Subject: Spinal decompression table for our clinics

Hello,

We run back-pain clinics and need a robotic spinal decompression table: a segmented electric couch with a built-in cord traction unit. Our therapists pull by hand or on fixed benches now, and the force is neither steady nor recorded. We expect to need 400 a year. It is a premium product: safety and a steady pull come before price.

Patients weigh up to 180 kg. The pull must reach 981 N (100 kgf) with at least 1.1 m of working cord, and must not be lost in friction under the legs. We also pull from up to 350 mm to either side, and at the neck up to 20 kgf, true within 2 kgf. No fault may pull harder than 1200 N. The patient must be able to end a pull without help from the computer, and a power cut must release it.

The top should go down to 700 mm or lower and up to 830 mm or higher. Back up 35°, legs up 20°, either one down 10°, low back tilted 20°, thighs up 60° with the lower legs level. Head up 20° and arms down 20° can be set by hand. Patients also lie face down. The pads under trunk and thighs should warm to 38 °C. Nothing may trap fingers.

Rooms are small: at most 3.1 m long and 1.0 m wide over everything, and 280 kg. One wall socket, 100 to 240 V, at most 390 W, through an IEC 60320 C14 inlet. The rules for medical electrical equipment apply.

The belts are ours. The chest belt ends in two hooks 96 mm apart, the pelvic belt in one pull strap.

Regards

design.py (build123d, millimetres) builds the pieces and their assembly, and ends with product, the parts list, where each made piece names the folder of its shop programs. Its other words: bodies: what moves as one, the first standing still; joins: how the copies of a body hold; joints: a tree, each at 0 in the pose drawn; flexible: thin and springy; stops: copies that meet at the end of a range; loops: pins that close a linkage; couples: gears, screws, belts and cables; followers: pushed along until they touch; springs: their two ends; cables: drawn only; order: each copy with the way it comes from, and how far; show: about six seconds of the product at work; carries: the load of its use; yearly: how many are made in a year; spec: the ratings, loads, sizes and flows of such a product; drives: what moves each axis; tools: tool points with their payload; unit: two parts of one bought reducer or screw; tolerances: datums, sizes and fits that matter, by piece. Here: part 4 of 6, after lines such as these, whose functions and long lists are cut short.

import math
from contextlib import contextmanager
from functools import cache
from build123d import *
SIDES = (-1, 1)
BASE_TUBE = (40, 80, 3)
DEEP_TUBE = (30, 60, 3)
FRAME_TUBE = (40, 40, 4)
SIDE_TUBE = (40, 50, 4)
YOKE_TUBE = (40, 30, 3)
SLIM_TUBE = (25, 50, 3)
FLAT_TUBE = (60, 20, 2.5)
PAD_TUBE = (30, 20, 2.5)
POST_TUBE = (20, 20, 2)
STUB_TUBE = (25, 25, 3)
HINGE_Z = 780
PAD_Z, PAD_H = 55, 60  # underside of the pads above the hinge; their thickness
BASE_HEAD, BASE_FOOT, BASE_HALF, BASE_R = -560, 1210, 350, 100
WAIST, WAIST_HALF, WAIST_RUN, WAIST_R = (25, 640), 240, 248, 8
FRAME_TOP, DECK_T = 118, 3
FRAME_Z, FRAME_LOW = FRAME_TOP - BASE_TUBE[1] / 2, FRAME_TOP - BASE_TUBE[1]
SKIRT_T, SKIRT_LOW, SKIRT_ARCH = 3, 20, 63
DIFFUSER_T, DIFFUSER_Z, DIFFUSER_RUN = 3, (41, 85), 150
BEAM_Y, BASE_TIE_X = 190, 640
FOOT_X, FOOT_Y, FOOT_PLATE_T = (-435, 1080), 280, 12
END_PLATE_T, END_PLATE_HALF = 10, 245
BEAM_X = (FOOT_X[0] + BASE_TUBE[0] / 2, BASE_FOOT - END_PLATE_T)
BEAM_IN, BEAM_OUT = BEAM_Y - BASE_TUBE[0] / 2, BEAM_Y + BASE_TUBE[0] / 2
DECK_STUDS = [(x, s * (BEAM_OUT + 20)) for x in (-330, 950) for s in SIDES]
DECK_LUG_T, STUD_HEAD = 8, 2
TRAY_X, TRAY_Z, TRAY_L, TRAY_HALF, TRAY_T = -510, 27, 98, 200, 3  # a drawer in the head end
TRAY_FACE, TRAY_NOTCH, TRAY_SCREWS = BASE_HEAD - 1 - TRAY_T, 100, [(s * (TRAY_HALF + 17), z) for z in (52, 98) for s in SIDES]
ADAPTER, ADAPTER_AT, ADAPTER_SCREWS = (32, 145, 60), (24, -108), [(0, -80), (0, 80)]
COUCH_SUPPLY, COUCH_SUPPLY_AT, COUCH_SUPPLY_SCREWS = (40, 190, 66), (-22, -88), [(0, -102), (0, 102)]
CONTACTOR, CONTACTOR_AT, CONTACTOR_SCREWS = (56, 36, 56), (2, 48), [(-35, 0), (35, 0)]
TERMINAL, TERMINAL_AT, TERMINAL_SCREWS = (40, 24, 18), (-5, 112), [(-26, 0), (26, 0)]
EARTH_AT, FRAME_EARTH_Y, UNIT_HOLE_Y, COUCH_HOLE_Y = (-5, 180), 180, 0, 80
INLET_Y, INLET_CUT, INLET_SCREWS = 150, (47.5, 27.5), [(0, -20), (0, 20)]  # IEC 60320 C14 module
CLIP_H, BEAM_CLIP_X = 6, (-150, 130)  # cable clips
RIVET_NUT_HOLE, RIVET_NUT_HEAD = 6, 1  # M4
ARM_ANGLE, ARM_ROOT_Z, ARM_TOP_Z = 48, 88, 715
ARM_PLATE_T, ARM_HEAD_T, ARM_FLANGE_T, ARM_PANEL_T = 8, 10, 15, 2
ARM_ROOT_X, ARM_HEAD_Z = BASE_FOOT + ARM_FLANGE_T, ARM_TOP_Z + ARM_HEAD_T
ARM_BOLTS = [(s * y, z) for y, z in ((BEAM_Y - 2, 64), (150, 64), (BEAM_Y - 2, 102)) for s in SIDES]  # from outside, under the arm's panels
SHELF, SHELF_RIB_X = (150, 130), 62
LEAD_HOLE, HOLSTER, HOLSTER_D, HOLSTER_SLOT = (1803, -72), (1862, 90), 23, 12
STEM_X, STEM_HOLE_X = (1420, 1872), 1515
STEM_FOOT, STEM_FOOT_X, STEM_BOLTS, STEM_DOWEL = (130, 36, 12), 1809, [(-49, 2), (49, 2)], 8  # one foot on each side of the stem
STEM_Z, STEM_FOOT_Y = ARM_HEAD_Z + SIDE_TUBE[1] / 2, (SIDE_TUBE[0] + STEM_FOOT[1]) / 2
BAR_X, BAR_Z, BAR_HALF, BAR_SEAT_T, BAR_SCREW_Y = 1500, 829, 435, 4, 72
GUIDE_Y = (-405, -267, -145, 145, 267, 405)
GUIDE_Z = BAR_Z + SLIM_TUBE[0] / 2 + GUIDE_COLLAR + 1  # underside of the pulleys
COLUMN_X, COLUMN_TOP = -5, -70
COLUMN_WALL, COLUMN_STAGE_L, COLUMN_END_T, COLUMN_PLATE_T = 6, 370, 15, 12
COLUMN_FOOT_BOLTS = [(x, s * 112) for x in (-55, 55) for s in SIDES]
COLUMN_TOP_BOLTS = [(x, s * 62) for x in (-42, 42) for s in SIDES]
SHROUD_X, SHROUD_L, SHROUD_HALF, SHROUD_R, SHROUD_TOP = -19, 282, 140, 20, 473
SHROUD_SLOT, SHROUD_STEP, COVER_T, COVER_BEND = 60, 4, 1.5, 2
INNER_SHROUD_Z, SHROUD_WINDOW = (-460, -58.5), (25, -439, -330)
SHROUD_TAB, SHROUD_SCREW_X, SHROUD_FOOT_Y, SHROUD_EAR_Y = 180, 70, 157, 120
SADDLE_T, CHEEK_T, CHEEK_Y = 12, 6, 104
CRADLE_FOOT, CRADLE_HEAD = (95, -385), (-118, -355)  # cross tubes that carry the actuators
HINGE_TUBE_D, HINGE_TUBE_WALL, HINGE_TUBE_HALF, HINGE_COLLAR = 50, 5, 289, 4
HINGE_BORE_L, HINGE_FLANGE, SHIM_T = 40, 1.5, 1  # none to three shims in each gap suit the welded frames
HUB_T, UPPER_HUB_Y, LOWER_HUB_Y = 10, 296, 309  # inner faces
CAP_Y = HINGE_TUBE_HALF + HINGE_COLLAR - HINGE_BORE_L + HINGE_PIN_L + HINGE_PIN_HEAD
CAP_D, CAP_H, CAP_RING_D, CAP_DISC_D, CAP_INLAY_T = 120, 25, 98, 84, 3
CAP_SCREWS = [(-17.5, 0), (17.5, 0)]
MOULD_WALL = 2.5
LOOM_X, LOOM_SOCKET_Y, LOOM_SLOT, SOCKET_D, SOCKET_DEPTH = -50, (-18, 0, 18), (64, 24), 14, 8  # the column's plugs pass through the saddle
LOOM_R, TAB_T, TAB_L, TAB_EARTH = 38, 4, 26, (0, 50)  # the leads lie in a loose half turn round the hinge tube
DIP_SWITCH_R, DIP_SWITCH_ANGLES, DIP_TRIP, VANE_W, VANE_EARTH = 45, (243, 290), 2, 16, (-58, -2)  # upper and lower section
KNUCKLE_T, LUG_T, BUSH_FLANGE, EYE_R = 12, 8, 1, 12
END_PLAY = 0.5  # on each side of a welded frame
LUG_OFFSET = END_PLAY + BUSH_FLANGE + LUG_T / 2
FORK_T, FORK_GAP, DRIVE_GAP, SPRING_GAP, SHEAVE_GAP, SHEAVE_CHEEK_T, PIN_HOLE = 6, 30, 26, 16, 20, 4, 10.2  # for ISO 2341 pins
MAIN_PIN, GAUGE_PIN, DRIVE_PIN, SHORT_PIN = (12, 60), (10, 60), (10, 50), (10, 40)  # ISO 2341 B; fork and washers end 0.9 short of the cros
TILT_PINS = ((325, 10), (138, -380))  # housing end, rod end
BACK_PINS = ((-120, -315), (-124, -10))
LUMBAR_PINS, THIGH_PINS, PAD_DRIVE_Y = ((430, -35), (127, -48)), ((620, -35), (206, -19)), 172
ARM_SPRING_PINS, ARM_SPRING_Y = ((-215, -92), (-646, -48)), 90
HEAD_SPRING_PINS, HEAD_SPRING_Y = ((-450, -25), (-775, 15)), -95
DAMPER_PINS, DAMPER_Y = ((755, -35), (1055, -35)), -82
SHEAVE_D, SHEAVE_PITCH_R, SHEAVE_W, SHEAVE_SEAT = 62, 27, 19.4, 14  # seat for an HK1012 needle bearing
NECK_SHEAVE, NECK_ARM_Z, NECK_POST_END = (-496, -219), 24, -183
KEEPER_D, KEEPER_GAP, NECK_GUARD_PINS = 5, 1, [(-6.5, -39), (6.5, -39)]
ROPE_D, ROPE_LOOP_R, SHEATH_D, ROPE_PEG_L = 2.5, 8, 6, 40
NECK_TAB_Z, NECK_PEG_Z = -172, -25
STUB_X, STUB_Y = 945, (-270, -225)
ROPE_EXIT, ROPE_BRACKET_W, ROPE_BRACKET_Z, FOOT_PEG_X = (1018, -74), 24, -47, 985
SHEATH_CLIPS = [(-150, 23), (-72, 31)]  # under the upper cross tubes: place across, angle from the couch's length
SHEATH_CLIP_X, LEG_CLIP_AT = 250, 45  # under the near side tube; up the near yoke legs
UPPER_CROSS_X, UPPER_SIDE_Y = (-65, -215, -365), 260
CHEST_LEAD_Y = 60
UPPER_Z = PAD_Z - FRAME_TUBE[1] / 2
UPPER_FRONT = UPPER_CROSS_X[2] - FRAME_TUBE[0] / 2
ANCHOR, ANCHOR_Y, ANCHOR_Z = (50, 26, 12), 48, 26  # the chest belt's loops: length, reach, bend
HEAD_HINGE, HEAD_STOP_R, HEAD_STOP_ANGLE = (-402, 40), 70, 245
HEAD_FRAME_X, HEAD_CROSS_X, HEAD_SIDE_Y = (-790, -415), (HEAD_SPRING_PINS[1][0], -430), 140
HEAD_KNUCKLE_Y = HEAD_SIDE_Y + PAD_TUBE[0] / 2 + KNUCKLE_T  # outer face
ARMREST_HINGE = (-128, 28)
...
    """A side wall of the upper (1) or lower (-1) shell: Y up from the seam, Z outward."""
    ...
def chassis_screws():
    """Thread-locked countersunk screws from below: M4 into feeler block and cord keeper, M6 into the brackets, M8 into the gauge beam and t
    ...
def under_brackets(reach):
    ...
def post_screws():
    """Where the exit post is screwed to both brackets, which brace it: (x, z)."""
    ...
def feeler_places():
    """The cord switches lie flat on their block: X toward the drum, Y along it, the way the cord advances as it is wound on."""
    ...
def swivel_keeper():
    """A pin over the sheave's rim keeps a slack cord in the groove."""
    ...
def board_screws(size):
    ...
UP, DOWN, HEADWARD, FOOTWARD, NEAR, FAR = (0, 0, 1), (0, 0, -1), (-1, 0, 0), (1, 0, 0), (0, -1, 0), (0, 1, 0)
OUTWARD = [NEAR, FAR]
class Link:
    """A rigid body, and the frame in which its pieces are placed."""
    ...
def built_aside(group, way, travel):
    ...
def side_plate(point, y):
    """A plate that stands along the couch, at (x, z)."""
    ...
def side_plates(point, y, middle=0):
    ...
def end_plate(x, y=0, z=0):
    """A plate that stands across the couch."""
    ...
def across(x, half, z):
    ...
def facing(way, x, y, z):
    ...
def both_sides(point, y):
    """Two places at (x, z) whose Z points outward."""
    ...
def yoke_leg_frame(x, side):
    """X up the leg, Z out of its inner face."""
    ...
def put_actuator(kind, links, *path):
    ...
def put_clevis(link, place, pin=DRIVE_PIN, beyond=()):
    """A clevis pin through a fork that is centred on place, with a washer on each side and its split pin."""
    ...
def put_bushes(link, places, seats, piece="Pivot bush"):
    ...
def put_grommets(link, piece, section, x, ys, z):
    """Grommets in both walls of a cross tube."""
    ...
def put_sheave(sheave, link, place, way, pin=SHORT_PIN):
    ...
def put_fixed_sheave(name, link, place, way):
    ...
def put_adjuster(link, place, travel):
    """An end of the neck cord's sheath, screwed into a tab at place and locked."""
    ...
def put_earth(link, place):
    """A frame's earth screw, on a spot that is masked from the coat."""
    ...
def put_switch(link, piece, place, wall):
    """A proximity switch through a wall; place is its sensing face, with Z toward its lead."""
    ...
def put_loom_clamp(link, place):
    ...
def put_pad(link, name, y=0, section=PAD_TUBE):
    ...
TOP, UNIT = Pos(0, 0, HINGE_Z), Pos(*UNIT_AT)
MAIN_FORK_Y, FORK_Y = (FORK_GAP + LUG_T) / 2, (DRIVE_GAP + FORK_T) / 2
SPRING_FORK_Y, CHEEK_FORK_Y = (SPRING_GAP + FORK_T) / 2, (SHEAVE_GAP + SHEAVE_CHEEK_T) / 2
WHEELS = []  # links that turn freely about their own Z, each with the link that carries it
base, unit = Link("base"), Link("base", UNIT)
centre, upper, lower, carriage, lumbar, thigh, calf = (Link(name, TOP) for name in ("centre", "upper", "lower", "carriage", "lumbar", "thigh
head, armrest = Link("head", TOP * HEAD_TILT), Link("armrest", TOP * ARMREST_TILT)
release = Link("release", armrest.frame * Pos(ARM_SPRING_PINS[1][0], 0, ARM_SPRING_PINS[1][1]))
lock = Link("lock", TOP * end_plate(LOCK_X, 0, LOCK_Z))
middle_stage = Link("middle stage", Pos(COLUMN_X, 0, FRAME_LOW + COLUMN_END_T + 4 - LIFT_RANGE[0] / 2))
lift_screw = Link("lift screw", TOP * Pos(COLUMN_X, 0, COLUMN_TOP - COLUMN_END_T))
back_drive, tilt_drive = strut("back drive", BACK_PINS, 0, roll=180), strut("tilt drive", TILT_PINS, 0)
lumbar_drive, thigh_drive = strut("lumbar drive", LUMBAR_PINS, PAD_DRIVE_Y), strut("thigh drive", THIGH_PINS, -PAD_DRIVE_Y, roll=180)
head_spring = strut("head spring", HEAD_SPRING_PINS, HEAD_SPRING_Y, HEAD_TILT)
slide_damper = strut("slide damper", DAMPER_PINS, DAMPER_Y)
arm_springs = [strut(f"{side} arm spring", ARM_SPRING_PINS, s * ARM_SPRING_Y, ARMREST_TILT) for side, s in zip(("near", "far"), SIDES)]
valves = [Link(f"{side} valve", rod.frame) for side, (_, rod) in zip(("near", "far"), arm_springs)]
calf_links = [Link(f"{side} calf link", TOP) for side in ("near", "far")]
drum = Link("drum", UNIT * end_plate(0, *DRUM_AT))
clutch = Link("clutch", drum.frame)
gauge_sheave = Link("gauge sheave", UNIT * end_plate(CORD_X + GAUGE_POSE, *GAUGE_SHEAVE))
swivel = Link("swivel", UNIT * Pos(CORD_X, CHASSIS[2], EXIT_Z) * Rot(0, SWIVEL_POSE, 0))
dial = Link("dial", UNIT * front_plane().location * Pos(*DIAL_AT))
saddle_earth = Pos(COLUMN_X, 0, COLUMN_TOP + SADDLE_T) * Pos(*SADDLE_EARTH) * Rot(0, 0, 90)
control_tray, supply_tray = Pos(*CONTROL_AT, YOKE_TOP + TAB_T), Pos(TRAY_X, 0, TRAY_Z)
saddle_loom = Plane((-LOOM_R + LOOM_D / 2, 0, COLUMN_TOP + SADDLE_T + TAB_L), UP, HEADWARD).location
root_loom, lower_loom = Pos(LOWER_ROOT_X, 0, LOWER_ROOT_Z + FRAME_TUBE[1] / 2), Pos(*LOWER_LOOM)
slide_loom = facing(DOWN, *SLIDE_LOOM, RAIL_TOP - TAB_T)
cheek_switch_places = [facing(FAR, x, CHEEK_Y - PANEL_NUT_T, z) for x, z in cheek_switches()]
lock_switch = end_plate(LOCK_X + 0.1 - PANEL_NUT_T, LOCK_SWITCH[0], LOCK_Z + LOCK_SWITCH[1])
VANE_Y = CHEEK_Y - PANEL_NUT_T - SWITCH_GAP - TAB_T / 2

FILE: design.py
frame_earth = Plane((FOOT_X[0] - BASE_TUBE[0] / 2, FRAME_EARTH_Y, FRAME_Z), NEAR, HEADWARD).location
upper_earth, slide_earth = side_plate(VANE_EARTH, VANE_Y - TAB_T / 2) * Rot(0, 0, -50), slide_loom * Pos(*TAB_EARTH) * Rot(0, 0, 180)
neck_adjuster, foot_adjuster = Pos(NECK_SHEAVE[0] + SHEAVE_PITCH_R, 0, NECK_TAB_Z), facing(HEADWARD, ROPE_EXIT[0] - FORK_T, -LOWER_SIDE_Y, ROPE_EXIT[1])
neck_peg = end_plate(NECK_SHEAVE[0] + POST_TUBE[0] / 2 - ROPE_PEG_L + PIN_NECK[1], 0, NECK_PEG_Z)
foot_peg = facing(DOWN, FOOT_PEG_X, -LOWER_SIDE_Y, ROPE_BRACKET_Z - FORK_T + ROPE_PEG_L - PIN_NECK[1])
feeler_block = Pos(*FEELER_AT, CHASSIS_TOP)
cord_switches = [feeler_block * place for place in feeler_places()]
leg_clips = [yoke_leg_frame(x, -1) * facing(DOWN, LEG_CLIP_AT, 0, -YOKE_TUBE[1] / 2) * Rot(0, 0, -90) for x in YOKE_X]
side_clip = facing(DOWN, SHEATH_CLIP_X, -LOWER_SIDE_Y, SIDE_LOW)
upper_clips = [facing(DOWN, x, y, PAD_Z - FRAME_TUBE[1]) * Rot(0, 0, angle) for x, (y, angle) in zip(UPPER_CROSS_X[1:], SHEATH_CLIPS)]
thigh_clip = facing(DOWN, THIGH_CROSS_X[0], THIGH_LEAD_Y, PAD_Z - PAD_TUBE[1])


def build_base():
    """The base frame is MIG welded in a jig, then coated."""
    beams = base.put("Base beam", [Pos(BEAM_X[0], s * BEAM_Y, FRAME_Z) for s in SIDES])
    cross = base.put("Base cross tube", [across(FOOT_X[0], BASE_HALF - SKIRT_T, FRAME_Z)], HEADWARD, weld=beams)
    base.put("Base tie", [across(BASE_TIE_X, BEAM_IN, FRAME_Z)], UP, 100, weld=beams)
    outriggers = base.put("Outrigger", [Pos(FOOT_X[1], s * BEAM_OUT, FRAME_Z) * Rot(0, 0, s * 90) for s in SIDES], OUTWARD, weld=[beams])
    end = base.put("Base end plate", [end_plate(BASE_FOOT - END_PLATE_T / 2)], weld=beams)
    feet = [Pos(x, s * FOOT_Y) for x in FOOT_X for s in SIDES]
    base.put("Foot plate", [p * Pos(0, 0, FRAME_LOW - FOOT_PLATE_T / 2) for p in feet], DOWN, weld=[cross * 2 + outriggers])
    base.put("Column plate", [Pos(COLUMN_X, 0, FRAME_LOW - COLUMN_PLATE_T / 2)], DOWN, weld=beams)
    base.put("Deck lug", [Pos(*p, FRAME_TOP - STUD_HEAD - DECK_LUG_T / 2) for p in DECK_STUDS], weld=[beams])
    skirts = base.put("Near skirt", way=UP, travel=120, weld=cross + outriggers[:1] + end)
    skirts += base.put("Far skirt", way=UP, travel=120, weld=cross + outriggers[1:] + end + skirts)
    for k, foot in enumerate(feet):
        with built_aside(f"foot {k + 1}", DOWN, 70):
            base.put("Levelling foot", [foot])
            base.put("Thin nut M12", [foot * Pos(0, 0, FRAME_LOW - FOOT_PLATE_T - 6)])
    put_grommets(base, "Grommet 20", BASE_TUBE, FOOT_X[0], [UNIT_HOLE_Y, COUCH_HOLE_Y], FRAME_Z)
    put_grommets(base, "Grommet 20", BASE_TUBE, BASE_TIE_X, [0], FRAME_Z)
    base.put("End plate grommet", [end_plate(BASE_FOOT - END_PLATE_T / 2, 0, FRAME_Z)], travel=16)
    base.put("Cable clip", [facing(FAR, x, -BEAM_IN, FRAME_Z) for x in BEAM_CLIP_X], glue=beams[:1])
    waist = sum(WAIST) / 2
    base.put("Light strip", both_sides((waist, sum(DIFFUSER_Z) / 2 - 10), BEAM_OUT), DOWN, glue=[beams])
    base.put("Light diffuser", [Pos(waist, s * WAIST_HALF, DIFFUSER_Z[0]) * Rot(0, 0, 90 + s * 90) for s in SIDES], UP, 100, glue=[skirts])  # on elastic tape, drawn without thickness
    put_earth(base, frame_earth)
    base.put("Rivet nut", [facing(HEADWARD, BASE_HEAD, *p) for p in TRAY_SCREWS], crimp=[skirts])
    with built_aside("supply tray", HEADWARD, TRAY_L + 20):
        base.put("Supply tray", [Pos(TRAY_X, 0)])
        for piece, at, screws in (("Mains adapter", ADAPTER_AT, ADAPTER_SCREWS), ("Couch supply", COUCH_SUPPLY_AT, COUCH_SUPPLY_SCREWS),
                                  ("Couch contactor", CONTACTOR_AT, CONTACTOR_SCREWS), ("Terminal block", TERMINAL_AT, TERMINAL_SCREWS)):
            base.put(piece, [supply_tray * Pos(*at)], travel=100)
            base.put("Screw M4x8", [supply_tray * Pos(*p, 3) for p in shifted(screws, at)], travel=100)
        put_earth(base, supply_tray * Pos(*EARTH_AT))
        inlet = facing(HEADWARD, TRAY_FACE, INLET_Y, FRAME_Z)
        base.put("Mains inlet", [inlet])
        base.put("Screw M3x6", [inlet * Pos(*p, 3) for p in INLET_SCREWS])
    base.put("Screw M4x16", [facing(HEADWARD, TRAY_FACE, *p) for p in TRAY_SCREWS])


def build_arm():
    with built_aside("slanted arm", FOOTWARD, 100):
        flange = base.put("Arm flange", [end_plate(BASE_FOOT + ARM_FLANGE_T / 2)])
        tubes = base.put("Near arm tube", [arm_tube_frame(-1)], FOOTWARD, weld=flange) + base.put("Far arm tube", [arm_tube_frame(1)], FOOTWARD, weld=flange)
        top = base.put("Arm head", [Pos(UNIT_AT[0], 0, ARM_TOP_Z + ARM_HEAD_T / 2)], weld=tubes)
        ribs = base.put("Shelf rib", [end_plate(UNIT_AT[0] + s * SHELF_RIB_X, 0, ARM_HEAD_Z) for s in SIDES], UP, weld=top)
        unit.put("Unit shelf", [Pos(0, 0, SHELL_WALL - ARM_PLATE_T / 2)], weld=ribs)
        base.put("Arm head grommet", [Pos(*LEAD_HOLE, ARM_TOP_Z + ARM_HEAD_T / 2)], DOWN, 14)
    base.put("Thread-locked screw M10x25", [facing(FOOTWARD, ARM_ROOT_X, *p) for p in ARM_BOLTS])
    for piece, way in (("Upper arm panel", UP), ("Lower arm panel", DOWN)):
        face = way[2] * (DEEP_TUBE[1] / 2 + RIVET_NUT_HEAD + ARM_PANEL_T)
        screws = [arm_frame() * facing(way, *p, face) for p in arm_panel_screws()]
        base.put("Rivet nut", [screw * Pos(0, 0, -ARM_PANEL_T - RIVET_NUT_HEAD) for screw in screws], crimp=[tubes])
        base.put(piece, [arm_frame() * Pos(0, 0, face - way[2] * ARM_PANEL_T / 2)], tuple(Plane(screws[0]).z_dir))
        base.put("Screw M4x16", screws)


def build_column():
    foot = Pos(COLUMN_X, 0, FRAME_LOW)
    base.put("Column base stage", [foot], travel=120)
    middle_stage.put("Column middle stage", step="same")
    centre.put("Column top stage", [Pos(COLUMN_X, 0, COLUMN_TOP)], step="same")
    centre.put("Column motor", [Pos(COLUMN_X, 0, COLUMN_TOP - COLUMN_END_T)], step="same")
    lift_screw.put("Column screw", step="same")
    base.put("Thread-locked screw M10x25", [foot * Pos(*p, COLUMN_END_T) for p in COLUMN_FOOT_BOLTS])
    base.put("Lower shroud", [Pos(SHROUD_X, 0, FRAME_LOW)], travel=HINGE_Z)
    base.put("Screw M4x8", [Pos(SHROUD_X + a * SHROUD_SCREW_X, s * SHROUD_FOOT_Y, FRAME_LOW + COVER_T) for a in SIDES for s in SIDES])
    with built_aside("deck", UP, HINGE_Z):
        deck = base.put("Deck", [Pos(0, 0, FRAME_TOP + DECK_T / 2)])
        base.put("Weld stud", [facing(DOWN, *p, FRAME_TOP) for p in DECK_STUDS], weld=deck)
    base.put("Flange nut M5", [facing(DOWN, *p, FRAME_TOP - STUD_HEAD - DECK_LUG_T) for p in DECK_STUDS])


def build_centre():
    with built_aside("centre frame", UP, 450):
        saddle = centre.put("Saddle", [Pos(COLUMN_X, 0, COLUMN_TOP + SADDLE_T / 2)])
        cheeks = centre.put("Cradle cheek", side_plates((0, 0), CHEEK_Y + CHEEK_T / 2), OUTWARD, weld=saddle)
        tubes = centre.put("Cradle tube", [across(CRADLE_FOOT[0], CHEEK_Y, CRADLE_FOOT[1]), end_plate(CRADLE_HEAD[0], -CHEEK_Y, CRADLE_HEAD[1])], DOWN, weld=cheeks)
        centre.put("Tilt foot lug", side_plates(TILT_PINS[1], MAIN_FORK_Y), FOOTWARD, weld=tubes[:1])
        centre.put("Back foot lug", side_plates(BACK_PINS[0], MAIN_FORK_Y), HEADWARD, weld=tubes[1:])
        centre.put("Shroud ear", [Pos(SHROUD_X, s * SHROUD_EAR_Y, INNER_SHROUD_Z[1] - COVER_T - CHEEK_T / 2) for s in SIDES], OUTWARD, weld=[cheeks])
        axle = centre.put("Hinge tube", [facing(FAR, 0, -HINGE_TUBE_HALF, 0)], travel=2 * HINGE_TUBE_HALF, weld=cheeks)
        centre.put("Hinge boss", both_sides((0, 0), HINGE_TUBE_HALF + HINGE_COLLAR), weld=axle)
        centre.put("Loom tab", [saddle_loom * Pos(0, 0, -TAB_T / 2)], weld=saddle)
        put_earth(centre, saddle_earth)
        centre.put("Saddle grommet", [Pos(LOOM_X, 0, COLUMN_TOP)], travel=20, glue=saddle)
        put_loom_clamp(centre, saddle_loom)
        for place in cheek_switch_places:
            put_switch(centre, "Interlock switch", place, CHEEK_T)
        put_actuator("Back", back_drive, (-100, 0, 0))
        put_clevis(centre, side_plate(BACK_PINS[0], 0), MAIN_PIN)
        centre.put("Near upper shroud", [Pos(SHROUD_X, 0)], NEAR, 150)
        centre.put("Far upper shroud", [Pos(SHROUD_X, 0)], FAR, 150)
        centre.put("Screw M4x8", [Pos(SHROUD_X + a * SHROUD_SCREW_X, s * SHROUD_EAR_Y, INNER_SHROUD_Z[1]) for a in SIDES for s in SIDES])
    centre.put("Thread-locked screw M10x25", [Pos(COLUMN_X + x, y, COLUMN_TOP + SADDLE_T) for x, y in COLUMN_TOP_BOLTS])


def build_upper():
    with built_aside("upper frame", (-0.6, 0, 0.8), 380):
        root = upper.put("Upper root tube", [across(UPPER_CROSS_X[0], UPPER_HUB_Y, UPPER_Z)])
        sides = upper.put("Upper side tube", [Pos(UPPER_FRONT, s * UPPER_SIDE_Y, UPPER_Z) for s in SIDES], weld=root)
        ties = upper.put("Upper cross tube", [across(x, UPPER_SIDE_Y - FRAME_TUBE[0] / 2, UPPER_Z) for x in UPPER_CROSS_X[1:]], weld=sides)
        hubs = upper.put("Upper hub plate", side_plates((0, 0), UPPER_HUB_Y + HUB_T / 2), OUTWARD, weld=root)
        upper.put("Back lever", side_plates(BACK_PINS[1], MAIN_FORK_Y), DOWN, weld=root + ties[:1])
        upper.put("Upper vane", [side_plate((0, 0), VANE_Y)], DOWN, weld=root)
        for s in SIDES:
            upper.put("Spring hanger", side_plates(ARM_SPRING_PINS[0], SPRING_FORK_Y, s * ARM_SPRING_Y), DOWN, weld=ties[:1])
        upper.put("Head spring lug", side_plates(HEAD_SPRING_PINS[0], SPRING_FORK_Y, HEAD_SPRING_Y), HEADWARD, weld=ties[1:])
        lugs = upper.put("Head hinge lug", side_plates(HEAD_HINGE, HEAD_KNUCKLE_Y + LUG_OFFSET), HEADWARD, weld=ties[1:])
        upper.put("Belt anchor", [end_plate(UPPER_FRONT, s * ANCHOR_Y, ANCHOR_Z) for s in SIDES], HEADWARD, weld=ties[1:])
        arm = upper.put("Neck pulley arm", [Pos(NECK_SHEAVE[0], 0, NECK_ARM_Z)], HEADWARD, weld=ties[1:])
        post = upper.put("Neck pulley post", [Pos(NECK_SHEAVE[0], 0, NECK_POST_END) * Rot(0, -90, 0)], DOWN, weld=arm)
        cheeks = upper.put("Neck pulley cheek", side_plates(NECK_SHEAVE, CHEEK_FORK_Y), OUTWARD, weld=post)
        upper.put("Neck cord tab", [neck_adjuster * Pos(0, 0, -FORK_T / 2)], FOOTWARD, weld=post)
        put_bushes(upper, both_sides((0, 0), UPPER_HUB_Y - HINGE_FLANGE), hubs, "Hinge bush")
        put_bushes(upper, both_sides(ARMREST_HINGE, UPPER_HUB_Y - BUSH_FLANGE), hubs)
        put_bushes(upper, both_sides(HEAD_HINGE, HEAD_KNUCKLE_Y + END_PLAY), lugs)
        put_earth(upper, upper_earth)
        upper.put("Cable clip", [facing(DOWN, UPPER_CROSS_X[0], CHEST_LEAD_Y, PAD_Z - FRAME_TUBE[1])], glue=root)
        put_fixed_sheave("neck", upper, side_plate(NECK_SHEAVE, 0), HEADWARD)
        guard = upper.put("Neck cord guard", [side_plate(NECK_SHEAVE, 0)], DOWN)
        upper.put("Keeper pin", [facing(FAR, x, -SHEAVE_GAP / 2 - SHEAVE_CHEEK_T, z) for x, z in shifted(NECK_GUARD_PINS, NECK_SHEAVE)], travel=40, press=cheeks + guard)
        upper.put("Rope peg", [neck_peg], HEADWARD, 40, press=post)
        put_adjuster(upper, neck_adjuster, 30)
        upper.put("Cable clip", upper_clips, glue=[ties])


def build_lower():
    with built_aside("lower frame", (0.6, 0, 0.8), 380):
        root = lower.put("Lower root tube", [across(LOWER_ROOT_X, LOWER_HUB_Y, LOWER_ROOT_Z)])
        sides = lower.put("Lower side tube", [Pos(LOWER_START, s * LOWER_SIDE_Y, SIDE_LOW + SIDE_TUBE[1] / 2) for s in SIDES], weld=root)
        lower.put("Lower vane", [side_plate((0, 0), VANE_Y)], HEADWARD, weld=root)
        hubs = lower.put("Lower hub plate", side_plates((0, 0), LOWER_HUB_Y + HUB_T / 2), OUTWARD, weld=root)
        lower.put("Slide guard", [Pos(sum(GUARD_X) / 2, s * COVER_Y) * Rot(0, 0, 90 + s * 90) for s in SIDES], OUTWARD, weld=[hubs])
        yokes, near_legs = [], []
        for x, piece in zip(YOKE_X, ("Yoke bar", "Yoke tube")):
            legs = lower.put("Yoke leg", [yoke_leg_frame(x, s) for s in SIDES], DOWN, weld=[sides])
            near_legs += legs[:1]
            yokes += lower.put(piece, [across(x, YOKE_HALF, YOKE_Z)], DOWN, weld=legs)
        spine = lower.put("Spine tube", [Pos(SPINE_X[0], 0, SPINE_Z)], DOWN, weld=yokes)
        lower.put("Keel", side_plates((KEEL_X, SPINE_Z - YOKE_TUBE[1] / 2), KEEL_Y), DOWN, weld=spine)
        lower.put("Slide catch", [side_plate((SPINE_X[1], SPINE_Z + YOKE_TUBE[1] / 2), 0)], UP, weld=spine)
        backbone = lower.put("Backbone", [Pos(BACKBONE_X[0], 0, YOKE_TOP + DEEP_TUBE[1] / 2)], weld=yokes)
        lugs = lower.put("Tilt head lug", side_plates(TILT_PINS[0], MAIN_FORK_Y), UP, 100, weld=backbone)
        lower.put("Loom tab", [lower_loom * Pos(0, 0, -TAB_T / 2)], weld=lugs[1:])
        lower.put("Backbone cap", [end_plate(BACKBONE_X[1] + STOP_T / 2)], UP, 100, weld=backbone)
        lower.put("Home buffer seat", [end_plate(BUFFER_X[0] - STOP_T / 2)], NEAR, weld=backbone)
        lower.put("Damper lug", side_plates(DAMPER_PINS[0], SPRING_FORK_Y, DAMPER_Y), UP, weld=yokes[1:])
        stub_end = (STUB_X, STUB_Y[0], SIDE_LOW - STUB_TUBE[1] / 2)
        stub = lower.put("Neck cord stub", [Pos(*stub_end) * Rot(0, 0, 90)], DOWN, weld=sides[:1])
        bracket = lower.put("Neck cord bracket", [Pos(ROPE_EXIT[0], -LOWER_SIDE_Y, ROPE_EXIT[1])], FOOTWARD, weld=stub)
        lower.put("Control tray", [control_tray * Pos(0, 0, -TAB_T / 2)], travel=100, weld=yokes)
        axles = [place for x in ROLLER_X for place in both_sides((x, LOWER_Z), ROLLER_Y)]
        lower.put("Roller boss", axles, weld=[sides])
        put_bushes(lower, both_sides((0, 0), LOWER_HUB_Y - HINGE_FLANGE), hubs, "Hinge bush")
        for way, x in zip((FOOTWARD, HEADWARD), BUFFER_X):
            seat = facing(way, x, *BUFFER_AT)
            foot = lower.put("Buffer foot", [seat], travel=30)
            rubber = lower.put("Buffer rubber", [seat * Pos(0, 0, BUFFER_PLATE_T)], step="same", glue=foot)  # it comes bonded to both plates
            lower.put("Buffer face", [seat * Pos(0, 0, BUFFER[1] - BUFFER_PLATE_T)], step="same", glue=rubber)
        for place in (root_loom, lower_loom):
            put_loom_clamp(lower, place)
        for k, axle in enumerate(axles):
            seat = axle * Pos(0, 0, 2 * SHIM_T)
            roller = Link(f"roller {k + 1}", TOP * seat)
            lower.put("Shim ring", [axle, axle * Pos(0, 0, SHIM_T)])
            with built_aside(roller.name, OUTWARD[k % 2], 40):
                tyre = roller.put("Slide roller")
                roller.put("Bearing outer ring", way=DOWN, press=tyre)
                lower.put("Bearing inner ring", [seat], step="same")
            lower.put("Shim ring", [seat * Pos(0, 0, BEARING[2])])
            lower.put("Shoulder screw 10x12", [axle])
            WHEELS.append((roller, lower))
        lower.put("Cable clip", [facing(DOWN, BACKBONE_CLIP_X, 0, YOKE_TOP) * Rot(0, 0, 90)], glue=backbone)
        lower.put("Cable clip", [side_clip], glue=sides[:1])
        lower.put("Cable clip", leg_clips, glue=[near_legs])
        lower.put("Stub plug", [facing(NEAR, *stub_end)], press=stub)
        lower.put("Rope peg", [foot_peg], UP, 20, press=bracket)
        put_adjuster(lower, foot_adjuster, 20)
        put_earth(lower, control_tray * Pos(*CONTROL_EARTH))
        lower.put("Control box", [control_tray], travel=100)
        lower.put("Screw M4x8", [control_tray * Pos(*p, 3) for p in CONTROL_SCREWS], travel=100)


def build_main_hinge():
    pins = both_sides((0, 0), CAP_Y)
    centre.put("Hinge shim", [place for y in (UPPER_HUB_Y, LOWER_HUB_Y) for place in both_sides((0, 0), y - HINGE_FLANGE - END_PLAY - SHIM_T)], DOWN)
    centre.put("Hinge pin", pins)
    centre.put("Thread-locked screw M12x90", pins, travel=100)
    put_clevis(upper, side_plate(BACK_PINS[1], 0), MAIN_PIN)
    put_actuator("Tilt", tilt_drive, (15, 0, -90), (0, -400, 0))
    put_clevis(lower, side_plate(TILT_PINS[0], 0), MAIN_PIN)
    put_clevis(centre, side_plate(TILT_PINS[1], 0), MAIN_PIN)
    caps = centre.put("Hinge cap", pins)
    centre.put("Screw M4x8", [pin * Pos(*p, MOULD_WALL) for p in CAP_SCREWS for pin in pins])
    for piece in ("Cap light ring", "Cap disc"):
        centre.put(piece, [pin * Pos(0, 0, CAP_H - CAP_INLAY_T) for pin in pins], glue=[caps])


def build_head():
    with built_aside("head frame", UP, 120):
        sides = head.put("Head side tube", [Pos(HEAD_FRAME_X[0], s * HEAD_SIDE_Y, PAD_FRAME_Z) for s in SIDES])
        ties = head.put("Head cross tube", [across(x, HEAD_SIDE_Y - PAD_TUBE[0] / 2, PAD_FRAME_Z) for x in HEAD_CROSS_X], weld=sides)
        head.put("Head knuckle", side_plates(HEAD_HINGE, HEAD_KNUCKLE_Y - KNUCKLE_T / 2), OUTWARD, weld=[sides])
        head.put("Head spring ear", side_plates(HEAD_SPRING_PINS[1], CHEEK_FORK_Y, HEAD_SPRING_Y), DOWN, weld=ties[:1])
    head.put("Shoulder screw 10x10", both_sides(HEAD_HINGE, HEAD_KNUCKLE_Y), travel=30)
    head.put("Head stop pin", both_sides(polar(HEAD_STOP_R, HEAD_STOP_ANGLE, HEAD_HINGE), HEAD_KNUCKLE_Y), travel=30)
    head_spring[0].put("Head spring tube", way=UP)
    head_spring[1].put("Head spring rod", step="same")
    head_spring[1].put("Head spring lever", step="same")  # it rocks in the rod's head to open the valve; drawn at rest
    put_clevis(upper, side_plate(HEAD_SPRING_PINS[0], HEAD_SPRING_Y) * Rot(0, 180, 0), SHORT_PIN)
    put_clevis(head, side_plate(HEAD_SPRING_PINS[1], HEAD_SPRING_Y), SHORT_PIN)
    put_pad(head, "Head")

def build_armrest():
    inner, screws = ARMREST_Y - SLIM_TUBE[0] / 2, [Pos(x, s * ARMREST_Y, COVER_TOP) for x in ARMREST_COVER_SCREWS for s in SIDES]
    x, z = ARM_SPRING_PINS[1]
    with built_aside("armrest frame", DOWN, 250):
        tubes = armrest.put("Armrest tube", [Pos(ARMREST_X[0], s * ARMREST_Y, ARMREST_Z) for s in SIDES])
        armrest.put("Armrest tie", [end_plate(ARMREST_TIE_X, -ARMREST_Y, ARMREST_Z - sum(SLIM_TUBE[:2]) / 2)], DOWN, weld=tubes)
        armrest.put("Armrest knuckle", side_plates(ARMREST_HINGE, inner - KNUCKLE_T / 2), UP, weld=[tubes])
        armrest.put("Armrest carrier", [Pos(x, s * inner, PAD_FRAME_Z) * Rot(0, 0, -s * 90) for x in ARMREST_CARRIER_X for s in SIDES], weld=[tubes])
        hangers = armrest.put("Release hanger", side_plates(ARM_SPRING_PINS[1], HANGER_Y), DOWN, weld=[tubes])
        armrest.put("Spring anchor pin", both_sides(PADDLE_ANCHOR, PADDLE_SPRING_Y), OUTWARD[::-1], 20, press=[hangers])
        armrest.put("Tube plug", [facing(HEADWARD, ARMREST_X[0], s * ARMREST_Y, ARMREST_Z) for s in SIDES], press=[tubes])
        armrest.put("Rivet nut", [screw * Pos(0, 0, -COVER_T - RIVET_NUT_HEAD) for screw in screws], crimp=[tubes])
        for (_, rod), s in zip(arm_springs, SIDES):
            rod.put("Spring eye", [side_plate((0, 0), 0)], DOWN)
            armrest.put("Grip ring", side_plates(ARM_SPRING_PINS[1], (SPRING_EYE_T + GRIP_RING_T) / 2 + 0.1, s * ARM_SPRING_Y), DOWN, clamp=["Armrest sleeve-1"])
        sleeve = armrest.put("Armrest sleeve", [end_plate(x, 0, z)], NEAR, 2 * COVER_Y)
        armrest.put("Thread-locked screw M4x12", [end_plate(x + SLEEVE_SCREW_X, s * HANGER_Y, z) for s in SIDES], travel=30)
        put_bushes(armrest, [place * Rot(180, 0, 0) for place in both_sides((x, z), SLEEVE_HALF + HINGE_FLANGE)], sleeve, "Release bush")
        for (cylinder, rod), valve in zip(arm_springs, valves):
            with built_aside(cylinder.name, cylinder.way(HEADWARD), 40):
                cylinder.put("Arm spring tube")
                rod.put("Arm spring rod", step="same")
                valve.put("Valve pin", step="same")
                rod.put("Thin nut M10x1", [facing(HEADWARD, -SPRING_EYE_L, 0, 0)], FOOTWARD)
    armrest.put("Shoulder screw 10x12", both_sides(ARMREST_HINGE, inner))
    armrest.put("Armrest stop pin", both_sides(polar(ARMREST_STOP_R, ARMREST_STOP_ANGLE, ARMREST_HINGE), inner))
    for s in SIDES:
        put_clevis(upper, side_plate(ARM_SPRING_PINS[0], s * ARM_SPRING_Y), SHORT_PIN, [[0, 0, -200]])
    pressed = {f"Valve pin-{k + 1}": valve.way((-VALVE_LIFT - 0.1, 0, 0)) for k, valve in enumerate(valves)}
    release.put("Release shaft", [end_plate(0)], step={"from": list(NEAR), "travel": 2 * COVER_Y, "aside": pressed})
    for way, paddle in zip(OUTWARD, side_plates((0, 0), RELEASE_HALF + PADDLE_T / 2)):
        with built_aside(f"paddle {OUTWARD.index(way) + 1}", way, 40):
            blade = release.put("Release paddle", [paddle])
            release.put("Paddle stop pin", [facing(way, 0, way[1] * PADDLE_SPRING_Y, PADDLE_STOP_R)], (0, -way[1], 0), 20, press=blade)
    release.put("Thread-locked screw M4x12", [place for p in SHAFT_SCREWS for place in both_sides(p, RELEASE_HALF + PADDLE_T)])
    armrest.put("Near armrest cover", [Pos(0, -COVER_Y)], NEAR)
    armrest.put("Far armrest cover", [Pos(0, COVER_Y)], FAR)
    armrest.put("Screw M4x16", screws)
    for s in SIDES:
        put_pad(armrest, "Armrest", s * ARMREST_PAD_Y)
    armrest.put("Paddle spring", side_plates(PADDLE_ANCHOR, PADDLE_SPRING_Y), step={"in_place": "opened"})
    put_pad(upper, "Chest", section=FRAME_TUBE)


def pad_frame(link, name, start, side_y, cross, cross_x):
    sides = link.put(f"{name} side tube", [Pos(start, s * side_y, PAD_FRAME_Z) for s in SIDES])
    return sides, link.put(cross, [across(x, side_y - PAD_TUBE[0] / 2, PAD_FRAME_Z) for x in cross_x], weld=sides)


def build_leg_frames():
    knuckle_y, lug_y = KNUCKLE_Y - KNUCKLE_T / 2, KNUCKLE_Y + LUG_OFFSET
    with built_aside("thigh frame", UP, 150):
        sides, ties = pad_frame(thigh, "Thigh", THIGH_FRAME_X[0], PAD_SIDE_Y, "Pad cross tube", THIGH_CROSS_X)
        thigh.put("Thigh knuckle", side_plates(THIGH_HINGE, knuckle_y), OUTWARD, weld=[sides])
        thigh.put("Pad knuckle", [place * Rot(0, 180, 0) for place in side_plates(KNEE, knuckle_y)], OUTWARD, weld=[sides])
        thigh.put("Thigh lever", side_plates(THIGH_PINS[1], FORK_Y, -PAD_DRIVE_Y), HEADWARD, weld=ties[:1])
        thigh.put("Cable clip", [thigh_clip], glue=ties[:1])
    thigh.put("Shoulder screw 10x10", both_sides(THIGH_HINGE, KNUCKLE_Y))
    with built_aside("lumbar frame", UP, 150):
        sides, ties = pad_frame(lumbar, "Lumbar", LUMBAR_FRAME_X[0], PAD_SIDE_Y, "Pad cross tube", LUMBAR_CROSS_X)
        lumbar.put("Pad knuckle", side_plates(LUMBAR_HINGE, knuckle_y), OUTWARD, weld=[sides])
        lumbar.put("Lumbar lever", side_plates(LUMBAR_PINS[1], FORK_Y, PAD_DRIVE_Y), DOWN, weld=ties[:1])
    lumbar.put("Shoulder screw 10x10", both_sides(LUMBAR_HINGE, KNUCKLE_Y))
    with built_aside("calf frame", UP, 150):
        sides, ties = pad_frame(calf, "Calf", CALF_FRAME_X[0], CALF_SIDE_Y, "Calf cross tube", CALF_CROSS_X)
        lugs = calf.put("Knee lug", side_plates(KNEE, lug_y), OUTWARD, weld=[sides])
        calf.put("Link head lug", side_plates(LINK_HEAD, LINK_Y - KNUCKLE_T / 2), DOWN, weld=ties[1:])
        put_bushes(calf, both_sides(KNEE, KNUCKLE_Y + END_PLAY), lugs)
    thigh.put("Shoulder screw 10x10", both_sides(KNEE, KNUCKLE_Y))
    slope = math.degrees(math.atan2(*less(LINK_HEAD, LINK_FOOT)[::-1]))
    for k, link in enumerate(calf_links):
        with built_aside(link.name, DOWN, 100):
            bar = link.put("Calf link", [side_plates(LINK_FOOT, LINK_Y + LUG_OFFSET)[k] * Rot(0, 0, slope)])
            put_bushes(link, [both_sides(end, LINK_Y + END_PLAY)[k] for end in (LINK_FOOT, LINK_HEAD)], bar)
    carriage.put("Shoulder screw 10x10", both_sides(LINK_FOOT, LINK_Y), travel=30)
    calf.put("Shoulder screw 10x10", both_sides(LINK_HEAD, LINK_Y), travel=30)
    for links, frame, pins, y in ((lumbar_drive, lumbar, LUMBAR_PINS, PAD_DRIVE_Y), (thigh_drive, thigh, THIGH_PINS, -PAD_DRIVE_Y)):
        put_actuator(frame.name.title(), links, (0, 0, -100))
        for link, (x, z) in zip((carriage, frame), pins):
            put_clevis(link, facing(NEAR if y > 0 else FAR, x, y, z))


def build_carriage():
    lug_y, turns = KNUCKLE_Y + LUG_OFFSET, [Rot(0, 0, 180), Location()]
    with built_aside("carriage", FOOTWARD, RAIL_X[1] - RAIL_X[0]):
        rails = carriage.put("Near slide rail", [Pos(RAIL_X[0], -RAIL_Y[1], RAIL_TOP)]) + carriage.put("Far slide rail", [Pos(RAIL_X[0], RAIL_Y[1], RAIL_TOP)])
        places = [across(x, RAIL_Y[1], RAIL_TOP + FLAT_TUBE[1] / 2) for x in CROSS_X]
        ties = carriage.put("Carriage cross tube", places[::2], weld=rails)
        ties[1:1] = carriage.put("Carriage stop tube", places[1:2], weld=rails)
        carriage.put("Stop boss", [Pos(CROSS_X[1], BUFFER_AT[0], RAIL_TOP)], weld=ties[1:2])
        carriage.put("Carriage loom tab", [slide_loom * Pos(0, 0, -TAB_T / 2)], weld=ties[1:2])
        carriage.put("Cover post", [Pos(*p, CROSS_TOP) for p in END_COVER_SCREWS], weld=ties[2:])
        lugs = carriage.put("Lumbar hinge lug", side_plates(LUMBAR_HINGE, lug_y), UP, weld=[rails, ties[0]])
        carriage.put("Actuator hanger", side_plates(LUMBAR_PINS[0], FORK_Y, PAD_DRIVE_Y), DOWN, weld=ties[:1])
        carriage.put("Actuator hanger", side_plates(THIGH_PINS[0], FORK_Y, -PAD_DRIVE_Y), DOWN, weld=ties[1:2])
        carriage.put("Actuator hanger", side_plates(DAMPER_PINS[1], SPRING_FORK_Y, DAMPER_Y), DOWN, weld=ties[2:])
        carriage.put("Link foot lug", side_plates(LINK_FOOT, LINK_Y - KNUCKLE_T / 2), DOWN, weld=ties[1:2])
        carriage.put("Cover bracket", [Pos(x, 0) * turn * Pos(0, RAIL_Y[1], COVER_TOP - COVER_T) for x in COVER_SCREW_X for turn in turns], OUTWARD, weld=[rails])
        carriage.put("Rail end plate", [Pos((RAIL_X[1] + FOOT_END - END_CAP_T) / 2, 0) * turn * end_plate(0) for turn in turns], FOOTWARD, weld=[rails])
        carriage.put("Strap loop", [Pos(LOOP_X, s * LOOP_Y, RAIL_TOP - RAIL_H) for s in SIDES], DOWN, weld=[rails])
        carriage.put("Lock hanger", [end_plate(CROSS_X[2] + s * (FLAT_TUBE[0] + LUG_T) / 2, 0, LOCK_Z) for s in SIDES], DOWN, weld=ties[2:])
        put_bushes(carriage, both_sides(LUMBAR_HINGE, KNUCKLE_Y + END_PLAY), lugs)
        put_bushes(carriage, both_sides(THIGH_HINGE, KNUCKLE_Y + END_PLAY), lugs)
        carriage.put("Rubber rest", [facing(DOWN, x, s * (PAD_SIDE_Y + CALF_SIDE_Y) / 2, CROSS_TOP) for x in CROSS_X[::2] for s in SIDES], UP, glue=[ties[:1] * 2 + ties[2:] * 2])
        put_earth(carriage, slide_earth)
        put_loom_clamp(carriage, slide_loom)
        for tie, x, ys in zip(ties, CROSS_X, SLIDE_CLIP_Y):
            carriage.put("Cable clip", [facing(DOWN, x, y, RAIL_TOP) for y in ys], glue=[tie])
        carriage.put("Cable clip", [facing(HEADWARD, CROSS_X[1] - FLAT_TUBE[0] / 2, s * STRIP_CLIP_Y, RAIL_TOP + FLAT_TUBE[1] / 2) for s in SIDES], glue=ties[1:2])
        carriage.put("Spring washer M8", [facing(HEADWARD, LOCK_X + 0.1, y, LOCK_Z + z) for y, z in LOCK_STOPS])
        carriage.put("Lock stop screw", [facing(HEADWARD, LOCK_X - 1.9, y, LOCK_Z + z) for y, z in LOCK_STOPS])
        put_switch(carriage, "Lock switch", lock_switch, LUG_T)
        lock.put("Wave washer", [Pos(0, 0, LOCK_COLLAR - LOCK_SPRING_H)])
        shaft = lock.put("Lock shaft", travel=150)
        with built_aside("lock bolt", HEADWARD, 50):
            sleeve = lock.put("Lock tube", [Pos(0, 0, -LOCK_TUBE[1])])
            lock.put("Lock dog", [Pos(0, 0, -at) for at in DOG_AT], [UP, DOWN], weld=sleeve)
        lock.put("Lock pin", [facing(FAR, 0, -12, -LOCK_PIN_AT)], NEAR, 40, press=shaft + sleeve)
        carriage.put("End cover", [Pos(FOOT_END, 0)], FOOTWARD, 100)
        carriage.put("Screw M4x8", [Pos(*p, CROSS_TOP + COVER_POST[1] + END_COVER_T) for p in END_COVER_SCREWS])
        lock.put("Lock knob", [Pos(0, 0, KNOB_X - LOCK_X)], press=shaft)
        build_leg_frames()
        covers = carriage.put("Near side cover", [Pos(0, -COVER_Y)], NEAR) + carriage.put("Far side cover", [Pos(0, COVER_Y)], FAR)
        carriage.put("Screw M4x8", [Pos(x, s * COVER_SCREW_Y, COVER_TOP) for x in COVER_SCREW_X for s in SIDES])
        carriage.put("Safety edge", [Pos(0, s * STRIP_Y, COVER_TOP + STRIP_T / 2) * Rot(90 - s * 90, 0, 0) for s in SIDES], UP, glue=[covers])
        for link, name in ((lumbar, "Lumbar"), (thigh, "Thigh"), (calf, "Calf")):
            put_pad(link, name)
    post = Pos(CROSS_X[1], BUFFER_AT[0], RAIL_TOP - STOP_POST[1])
    carriage.put("Stop post", [post], DOWN, 150)
    carriage.put("Slide stop screw", [post * facing(DOWN, 0, 0, 0)], travel=170)
    slide_damper[0].put("Slide damper tube", step={"path": [[0, 0, -22], [40, 0, 0], [0, 0, -100]]})
    slide_damper[1].put("Slide damper rod", step="same")
    for link, pin in zip((lower, carriage), DAMPER_PINS):
        put_clevis(link, side_plate(pin, DAMPER_Y), SHORT_PIN, [[-40, 0, 0], [0, 0, -200]])
    carriage.put("Rail end cap", [Pos(FOOT_END - END_CAP_T / 2, 0) * turn * end_plate(0) for turn in turns], FOOTWARD)
    for d, places in END_CAP_SCREWS.items():
        carriage.put(f"Screw M{d}x8", [end_plate(FOOT_END, s * y, z) for y, z in places for s in SIDES])
    carriage.put("Hand control", [facing(FAR, HANDSET_X, COVER_Y, 20)], magnet=covers[1:])


def on_drive(x):
    return end_plate(x, *DRUM_AT)


def build_cord_drive():
    motor_x, inner, outer = MOTOR_BRACKET_X + BRACKET_T / 2, MOTOR_BRACKET_X - BRACKET_T / 2, END_BRACKET_X + BRACKET_T / 2
    turn, flange = Rot(180, 0, 0), DRUM_X + DRUM_W / 2
    with built_aside("cord drive", UP, 120):
        put_bushes(unit, [on_drive(inner - DRIVE_FLANGE)], unit.put("Motor bracket", [on_drive(MOTOR_BRACKET_X)]), "Drive bush")
        unit.put("Cord motor", [on_drive(motor_x)], travel=140)
        drum.put("Cord motor shaft", [Pos(0, 0, motor_x)], step="same")
        unit.put("Thread-locked screw M6x20", [on_drive(inner) * Pos(*p) * turn for p in MOTOR_SCREWS])
        drum.put("Parallel key", [Pos(0, 0, motor_x)], (0, 1, 0), 40)
        unit.put("Clutch coil", [on_drive(inner)], HEADWARD, 140)
        unit.put("Thread-locked screw M4x12", [on_drive(inner - 3) * Pos(*p) * turn for p in CASE_SCREWS])
        drum.put("Clutch rotor", [Pos(0, 0, flange + ROTOR_GAP)], DOWN, 140)
        drum.put("Clutch spacer", [Pos(0, 0, flange + DRIVE_FLANGE)], DOWN, 140)
        with built_aside("cord drum", HEADWARD, 120):
            body = drum.put("Cord drum", [Pos(0, 0, DRUM_X)])
            put_bushes(drum, [Pos(0, 0, flange - DRUM_W - DRIVE_FLANGE), Pos(0, 0, flange + DRIVE_FLANGE) * turn], body, "Drive bush")
            drum.put("Clutch hub", [Pos(0, 0, flange)])
            clutch.put("Clutch armature", [Pos(0, 0, flange + CLUTCH_HUB_T + CLUTCH_TRAVEL)], step="same")
            drum.put("Thread-locked screw M4x12", [Pos(*p, flange + CLUTCH_HUB_T) for p in CLUTCH_SCREWS])
        with built_aside("end bearing", HEADWARD, 60):
            put_bushes(unit, [on_drive(outer + DRIVE_FLANGE) * turn], unit.put("End bracket", [on_drive(END_BRACKET_X)]), "Drive bush")
            unit.put("Rewind case", [on_drive(outer)])
            drum.put("Rewind arbor", [Pos(0, 0, outer)], step="same")
            unit.put("Thread-locked screw M4x12", [on_drive(outer + 3) * Pos(*p) for p in CASE_SCREWS])


def build_force_gauge():
    with built_aside("force gauge", UP, 150):
        beam = unit.put("Gauge beam", [end_plate(CORD_X, GAUGE_SHEAVE[0], CHASSIS_TOP)])
        unit.put("Strain gauge", [facing(way, CORD_X + s * GAUGE_AT[0], GAUGE_SHEAVE[0] + way[1] * GAUGE_NECK / 2, CHASSIS_TOP + GAUGE_AT[1]) for s in SIDES for way in OUTWARD], glue=beam)
        unit.put("Gauge cheek", [end_plate(CORD_X + s * (GAUGE_W + SHEAVE_CHEEK_T) / 2, *GAUGE_SHEAVE) for s in SIDES], [HEADWARD, FOOTWARD])
        unit.put("Screw M6x12", [facing(way, CORD_X + way[0] * (GAUGE_W / 2 + SHEAVE_CHEEK_T), GAUGE_SHEAVE[0] + y, CHASSIS_TOP + z) for y, z in GAUGE_SCREWS for way in (HEADWARD, FOOTWARD)])
        put_sheave(gauge_sheave, unit, end_plate(CORD_X, *GAUGE_SHEAVE), UP, GAUGE_PIN)


def build_cord_switches():
    """One roller rides on the dead turns and drops when the cord is paid out; the last turn lifts the other.
    The turns move along the drum like a thread, so each roller climbs them that way, on a trailing lever."""
    with built_aside("cord switches", NEAR, 100):
        unit.put("Feeler block", [feeler_block])
        for place, pressed in zip(cord_switches, (FEELER_PRESSED, 0)):
            unit.put("Cord switch case", [place], UP, 20)
            unit.put("Cord switch lever", [place * Pos(*FEELER_HINGE) * Rot(0, 0, pressed)], step="same")
            unit.put("Screw M2x12", [place * facing(DOWN, *p, -FEELER_T / 2) for p in FEELER_SCREWS], travel=20)


def build_cord_exit():
    rear, width = CHASSIS[2], SWIVEL_BEARING[2]
    with built_aside("cord exit", FAR, 100):
        unit.put("Exit post", [Plane((CORD_X, rear - EXIT_POST_T / 2, EXIT_Z), HEADWARD, FAR).location])
        housing = unit.put("Swivel housing", [facing(FAR, CORD_X, rear, EXIT_Z)], NEAR)
        unit.put("Thread-locked screw M6x20", [facing(NEAR, CORD_X + x, rear - EXIT_POST_T - HOUSING_FLANGE[1], EXIT_Z + z) for x, z in HOUSING_SCREWS])
        for way, y in zip(OUTWARD, (width - HOUSING_L, -width)):
            unit.put("Swivel bearing outer ring", [facing(way, CORD_X, rear + y, EXIT_Z)], travel=20, press=housing)
            swivel.put("Swivel bearing inner ring", [facing(way, 0, y, 0)], step="same")
    unit.put("Countersunk screw M6x30", [facing(FAR, x, rear, z) for x, z in post_screws()])
    with built_aside("rear panel", FAR, 60):
        unit.put("Rear panel", [side_plate((0, 0), rear + PANEL_T / 2)])
        for piece, (x, z) in zip(("Supply socket", "Patient socket", "Couch socket", "Fuse holder"), SOCKETS.values()):
            unit.put(piece, [facing(FAR, x, rear + PANEL_T, z)])
            unit.put("Panel nut M12", [facing(NEAR, x, rear, z)])
    unit.put("Screw M4x8", [facing(FAR, x, rear + PANEL_T, z) for x, z in PANEL_SCREWS])
    with built_aside("swivel", FAR, 100):
        spindle = swivel.put("Swivel spindle", [facing(FAR, 0, 0, 0)])
        cheeks = swivel.put("Swivel cheek", [Pos(0, 0, s * CHEEK_FORK_Y) for s in SIDES], [DOWN, UP], weld=spindle)
        put_fixed_sheave("swivel", swivel, Pos(-SHEAVE_PITCH_R, SWIVEL_REACH), FAR)
        swivel.put("Keeper pin", [Pos(*swivel_keeper(), -SHEAVE_GAP / 2 - SHEAVE_CHEEK_T)], travel=40, press=cheeks)
    swivel.put("Circlip", [facing(NEAR, 0, CIRCLIP_GROOVE[2] - 0.05, 0)], travel=20, snap=spindle)


def build_boards():
    face = END_BRACKET_X - BRACKET_T / 2
    screws = shifted(board_screws(MAIN_BOARD), MAIN_BOARD_AT) + shifted(board_screws(MOTOR_BOARD), MOTOR_BOARD_AT)
    with built_aside("board carrier", HEADWARD, 60):
        carrier = unit.put("Board carrier", [end_plate(face - CARRIER_T / 2)])
        unit.put("Board standoff", [facing(HEADWARD, face, *p) for p in screws], FOOTWARD, press=carrier)
    unit.put("Screw M4x8", [facing(HEADWARD, face - CARRIER_T, *p) for p in shifted(CARRIER_SCREWS, DRUM_AT)])
    unit.put("Main board", [facing(HEADWARD, BOARD_X, *MAIN_BOARD_AT)])
    unit.put("Motor board", [facing(HEADWARD, BOARD_X, *MOTOR_BOARD_AT)])
    unit.put("Screw M3x6", [facing(HEADWARD, BOARD_X - PCB_T, *p) for p in screws])


def put_handles(pieces, screws, half):
    for piece, s in zip(pieces, SIDES):
        flank = flank_plane(s, half).location
        unit.put(piece, [flank])
        unit.put("Tapping screw", [flank * facing(DOWN, s * y, z, -SHELL_WALL) for y, z in screws], travel=20)


def build_unit():
    with built_aside("traction unit", UP, 150):
        chassis = unit.put("Unit chassis", [Pos(0, 0, CHASSIS_TOP - CHASSIS_T / 2)])
        build_cord_drive()
        unit.put("Cord keeper", [on_drive(DRUM_X)], FAR, 80)
        build_cord_switches()
        build_cord_exit()
        build_force_gauge()
        for d, places in chassis_screws().items():
            unit.put({4: "Countersunk screw M4x20", 6: "Countersunk screw M6x20", 8: "Countersunk screw M8x25"}[d], [facing(DOWN, *p, SHELL_WALL) for p in places])
        unit.put("Bracket dowel", [Pos(*p, CHASSIS_TOP - 7) for p in under_brackets(BRACKET_DOWEL_Y)], DOWN, 20, press=chassis)
        build_boards()
        with built_aside("lower case", DOWN, 120):
            unit.put("Lower shell")
            put_handles(("Left handle foot", "Right handle foot"), HANDLE_FOOT_SCREWS, -1)
            unit.put("Shell strap", [end_plate(s * STRAP_X, 0, SEAM_Z) for s in SIDES], [FOOTWARD, HEADWARD], 40)
            unit.put("Screw M4x8", [flank_plane(s, -1).location * Pos(s * y, z) for s in SIDES for y, z in STRAP_SCREWS if z < 0])
        unit.put("Screw M4x8", [facing(DOWN, *p, 0) for p in SHELL_SCREWS])
        with built_aside("upper case", UP, 200):
            case, front = unit.put("Upper shell"), front_plane().location
            put_handles(("Left handle", "Right handle"), HANDLE_SCREWS, 1)
            fascia = unit.put("Fascia", way=(0, -0.6, 0.8), glue=case)
            unit.put("Touch screen", [top_plane().location * Pos(0, SCREEN_AT)], glue=fascia)
            for kind, places in KEYS.items():
                unit.put(f"{kind} key", [front * Pos(*p) for p in places])
                unit.put("Panel nut M12", [front * facing(DOWN, *p, -SHELL_WALL) for p in places], travel=25)
            unit.put("Encoder body", [front * Pos(*DIAL_AT, -SHELL_WALL)], tuple(-front_plane().z_dir), 30)
            spindle = dial.put("Encoder shaft", [Pos(0, 0, -SHELL_WALL)], step="same")
            unit.put("Panel nut M7", [front * Pos(*DIAL_AT)])
            unit.put("Dial light ring", [front * Pos(*DIAL_AT)], glue=case)
            dial.put("Dial", [Pos(0, 0, 4)], press=spindle)
        unit.put("Screw M4x8", [flank_plane(s, 1).location * Pos(s * y, z) for s in SIDES for y, z in STRAP_SCREWS if z > 0])
    unit.put("Spring washer M8", [facing(DOWN, *p, SHELL_WALL - ARM_PLATE_T) for p in UNIT_BOLTS])
    unit.put("Screw M8x20", [facing(DOWN, *p, SHELL_WALL - ARM_PLATE_T - 2) for p in UNIT_BOLTS])


def build_angle_arm():
    w, h = SLIM_TUBE[0], SIDE_TUBE[1]
    with built_aside("angle arm", UP, 100):
        stem = base.put("Angle arm stem", [Pos(STEM_X[0], 0, STEM_Z)])
        base.put("Angle arm foot", [Pos(STEM_FOOT_X, s * STEM_FOOT_Y, ARM_HEAD_Z + STEM_FOOT[2] / 2) * Rot(0, 0, 90 - s * 90) for s in SIDES], OUTWARD, weld=stem)
        sole = base.put("Angle arm seat", [Pos(BAR_X, 0, STEM_Z + (h + BAR_SEAT_T) / 2)], weld=stem)
        riser = base.put("Angle arm riser", [Pos(BAR_X, 0, STEM_Z + h / 2 + BAR_SEAT_T) * Rot(0, -90, 0)], UP, weld=sole)
        seat = base.put("Angle arm seat", [Pos(BAR_X, 0, BAR_Z - (w + BAR_SEAT_T) / 2)], weld=riser)
        bar = base.put("Angle arm bar", [end_plate(BAR_X, -BAR_HALF, BAR_Z)], UP, weld=seat)
        posts = [Pos(BAR_X, y, GUIDE_Z - BUSH_FLANGE) for y in GUIDE_Y]
        base.put("Pulley post", posts)
        base.put("Thread-locked screw M8x16", [facing(DOWN, BAR_X, y, BAR_Z - w / 2) for y in GUIDE_Y])
        base.put("Stem plug", [facing(way, x, 0, STEM_Z) for way, x in zip((HEADWARD, FOOTWARD), STEM_X)], press=stem)
        base.put("Tube plug", [place * Rot(0, 0, 90) for place in both_sides((BAR_X, BAR_Z), BAR_HALF)], press=bar)
        for k, post in enumerate(posts):
            pulley = Link(f"guide pulley {k + 1}", post)
            with built_aside(pulley.name, UP, 30):
                put_bushes(pulley, [Location()], pulley.put("Guide pulley", [Pos(0, 0, BUSH_FLANGE)]))
            WHEELS.append((pulley, base))
        base.put("Shoulder screw 10x10", posts)
        base.put("Screw M6x12", [Pos(BAR_X, -BAR_SCREW_Y, BAR_Z + w / 2)])
    base.put("Washer M10", [Pos(*p, ARM_HEAD_Z + STEM_FOOT[2]) for p in on_stem_feet(STEM_BOLTS)])
    base.put("Thread-locked screw M10x25", [Pos(*p, ARM_HEAD_Z + STEM_FOOT[2] + 2) for p in on_stem_feet(STEM_BOLTS)])
    base.put("Stem dowel", [Pos(*p, ARM_TOP_Z) for p in on_stem_feet([(0, 0)])], travel=30, press=["Arm head-1"])
    base.put("Patient switch", [Pos(*HOLSTER, ARM_HEAD_Z)], rests=["Arm head-1"])


for build in (build_base, build_column, build_centre, build_upper, build_lower, build_main_hinge, build_head, build_armrest, build_carriage, build_arm,
              build_angle_arm, build_unit):
    build()
hook = Link("calf", TOP * Pos(*HOOK_AT, PAD_Z + PAD_H + 3.5) * Rot(0, 0, 180 + HOOK_ANGLE))
hook.put("Snap hook", rests=["Calf pad cover-1"])  # it clips to the pull strap of the belts that the patient wears; they are left off


# ---------------------------------------------------------------- Pieces, joints and leads for the product
STEEL, SHEET, ZINC = "structural steel S355", "steel DC01", "zinc steel"
DARK, WHITE, BLACK, GREY = "#3c4046 paint", "#eceef2 paint", "#1c1d20 paint", "#8d939c paint"
BLUE, IVORY, EBONY = "#a3c4e8 plastic", "#eceef2 plastic", "black plastic"


def made(material, finish, names):
    return {name: {"folder": name.lower().replace(" ", "_"), "material": material, "finish": finish} for name in names.split(", ")}


def standard(sizes):
    return {name: {"bought": size} for name, size in sizes.items()}


def bought(name, material, finish, grams, *threads):
    return {"bought": name, "material": material, "finish": finish, "grams": grams, **({"threads": list(threads)} if threads else {})}


def thread(male, d, pitch, low, high, at=(0, 0)):
    return {"male": male, "d": d, "pitch": pitch, "from": [*at, low], "to": [*at, high]}


def actuator(kind, name, grams):
    parts = (("motor", "PA6-GF30", EBONY), ("tube", "aluminium", "aluminium"), ("rod", "stainless steel", "chrome"))
    return {f"{kind} actuator {part}": bought(name, material, finish, g) for (part, material, finish), g in zip(parts, grams)}


COLUMN = "three-stage lifting column actuator 24 V 8 A, 4000 N, 15 mm/s, stroke 300, self-locking lead screw, Hall encoder, end switches, heavy profiles for 1500 N m of bending in motion and 3000 N m at rest, feed-through for 24 V 16 A, earth and signals"
CORD_MOTOR = "worm gear motor 24 V 2.6 A, 6 rpm, 36 N m, self-locking, with encoder, keyed shaft 15 mm"
CLUTCH = "electromagnetic tooth clutch 24 V 10 W, 50 N m, bore 15, sprung armature with 1 mm of travel, open without power"
REWIND = "spring motor for cord rewind, 0.2 N m, 12 turns"
ARM_SPRING, HEAD_SPRING = "lockable gas spring 10/28, rigid locking to 5000 N, stroke 60, rod end M10 x 1 with valve pin, 400 N, 363 closed", "lockable gas spring 10/22, stroke 40, release lever, 300 N, 324 closed"
ENCODER = "panel rotary encoder 11 mm, 20 detents, 20 pulses, knurled shaft 6 x 17.5, with leads"
KEY = "panel push button 12 mm, momentary, 22 mm head, 2 A"
SLIDE_DAMPER = "hydraulic damper 10/22 with eyes, stroke 200, 282 closed, both ways, 5 N per mm/s"
PULL_ONLY = "pull only, with safety spline, self-locking, Hall encoder, end switches, IP54"  # the spline lets go of a rod that is held back, so they lift the pads but cannot press them shut
RUBBER_BUFFER = "rubber buffer mount 30 x 20 M8, stud 10 mm and plain plate"
CORD_SWITCH = "roller lever microswitch with leads, 20 x 10 x 6.4, 1.2 of pretravel, gold contacts, 30 V 0.1 A"

PROXIMITY = "inductive proximity switch M12 x 1, 22 long, 4 mm on all metals, 24 V 0.2 A"


def joint(kind, on, moves, at=(0, 0, 0), axis=FAR, name=None, **more):
    """A joint whose point and axis are given in the frame of the link that it moves."""
    return {"name": name or moves.name, "type": kind, "on": on.name, "moves": moves.name, "at": moves.at(*at), "axis": moves.way(axis), **more}
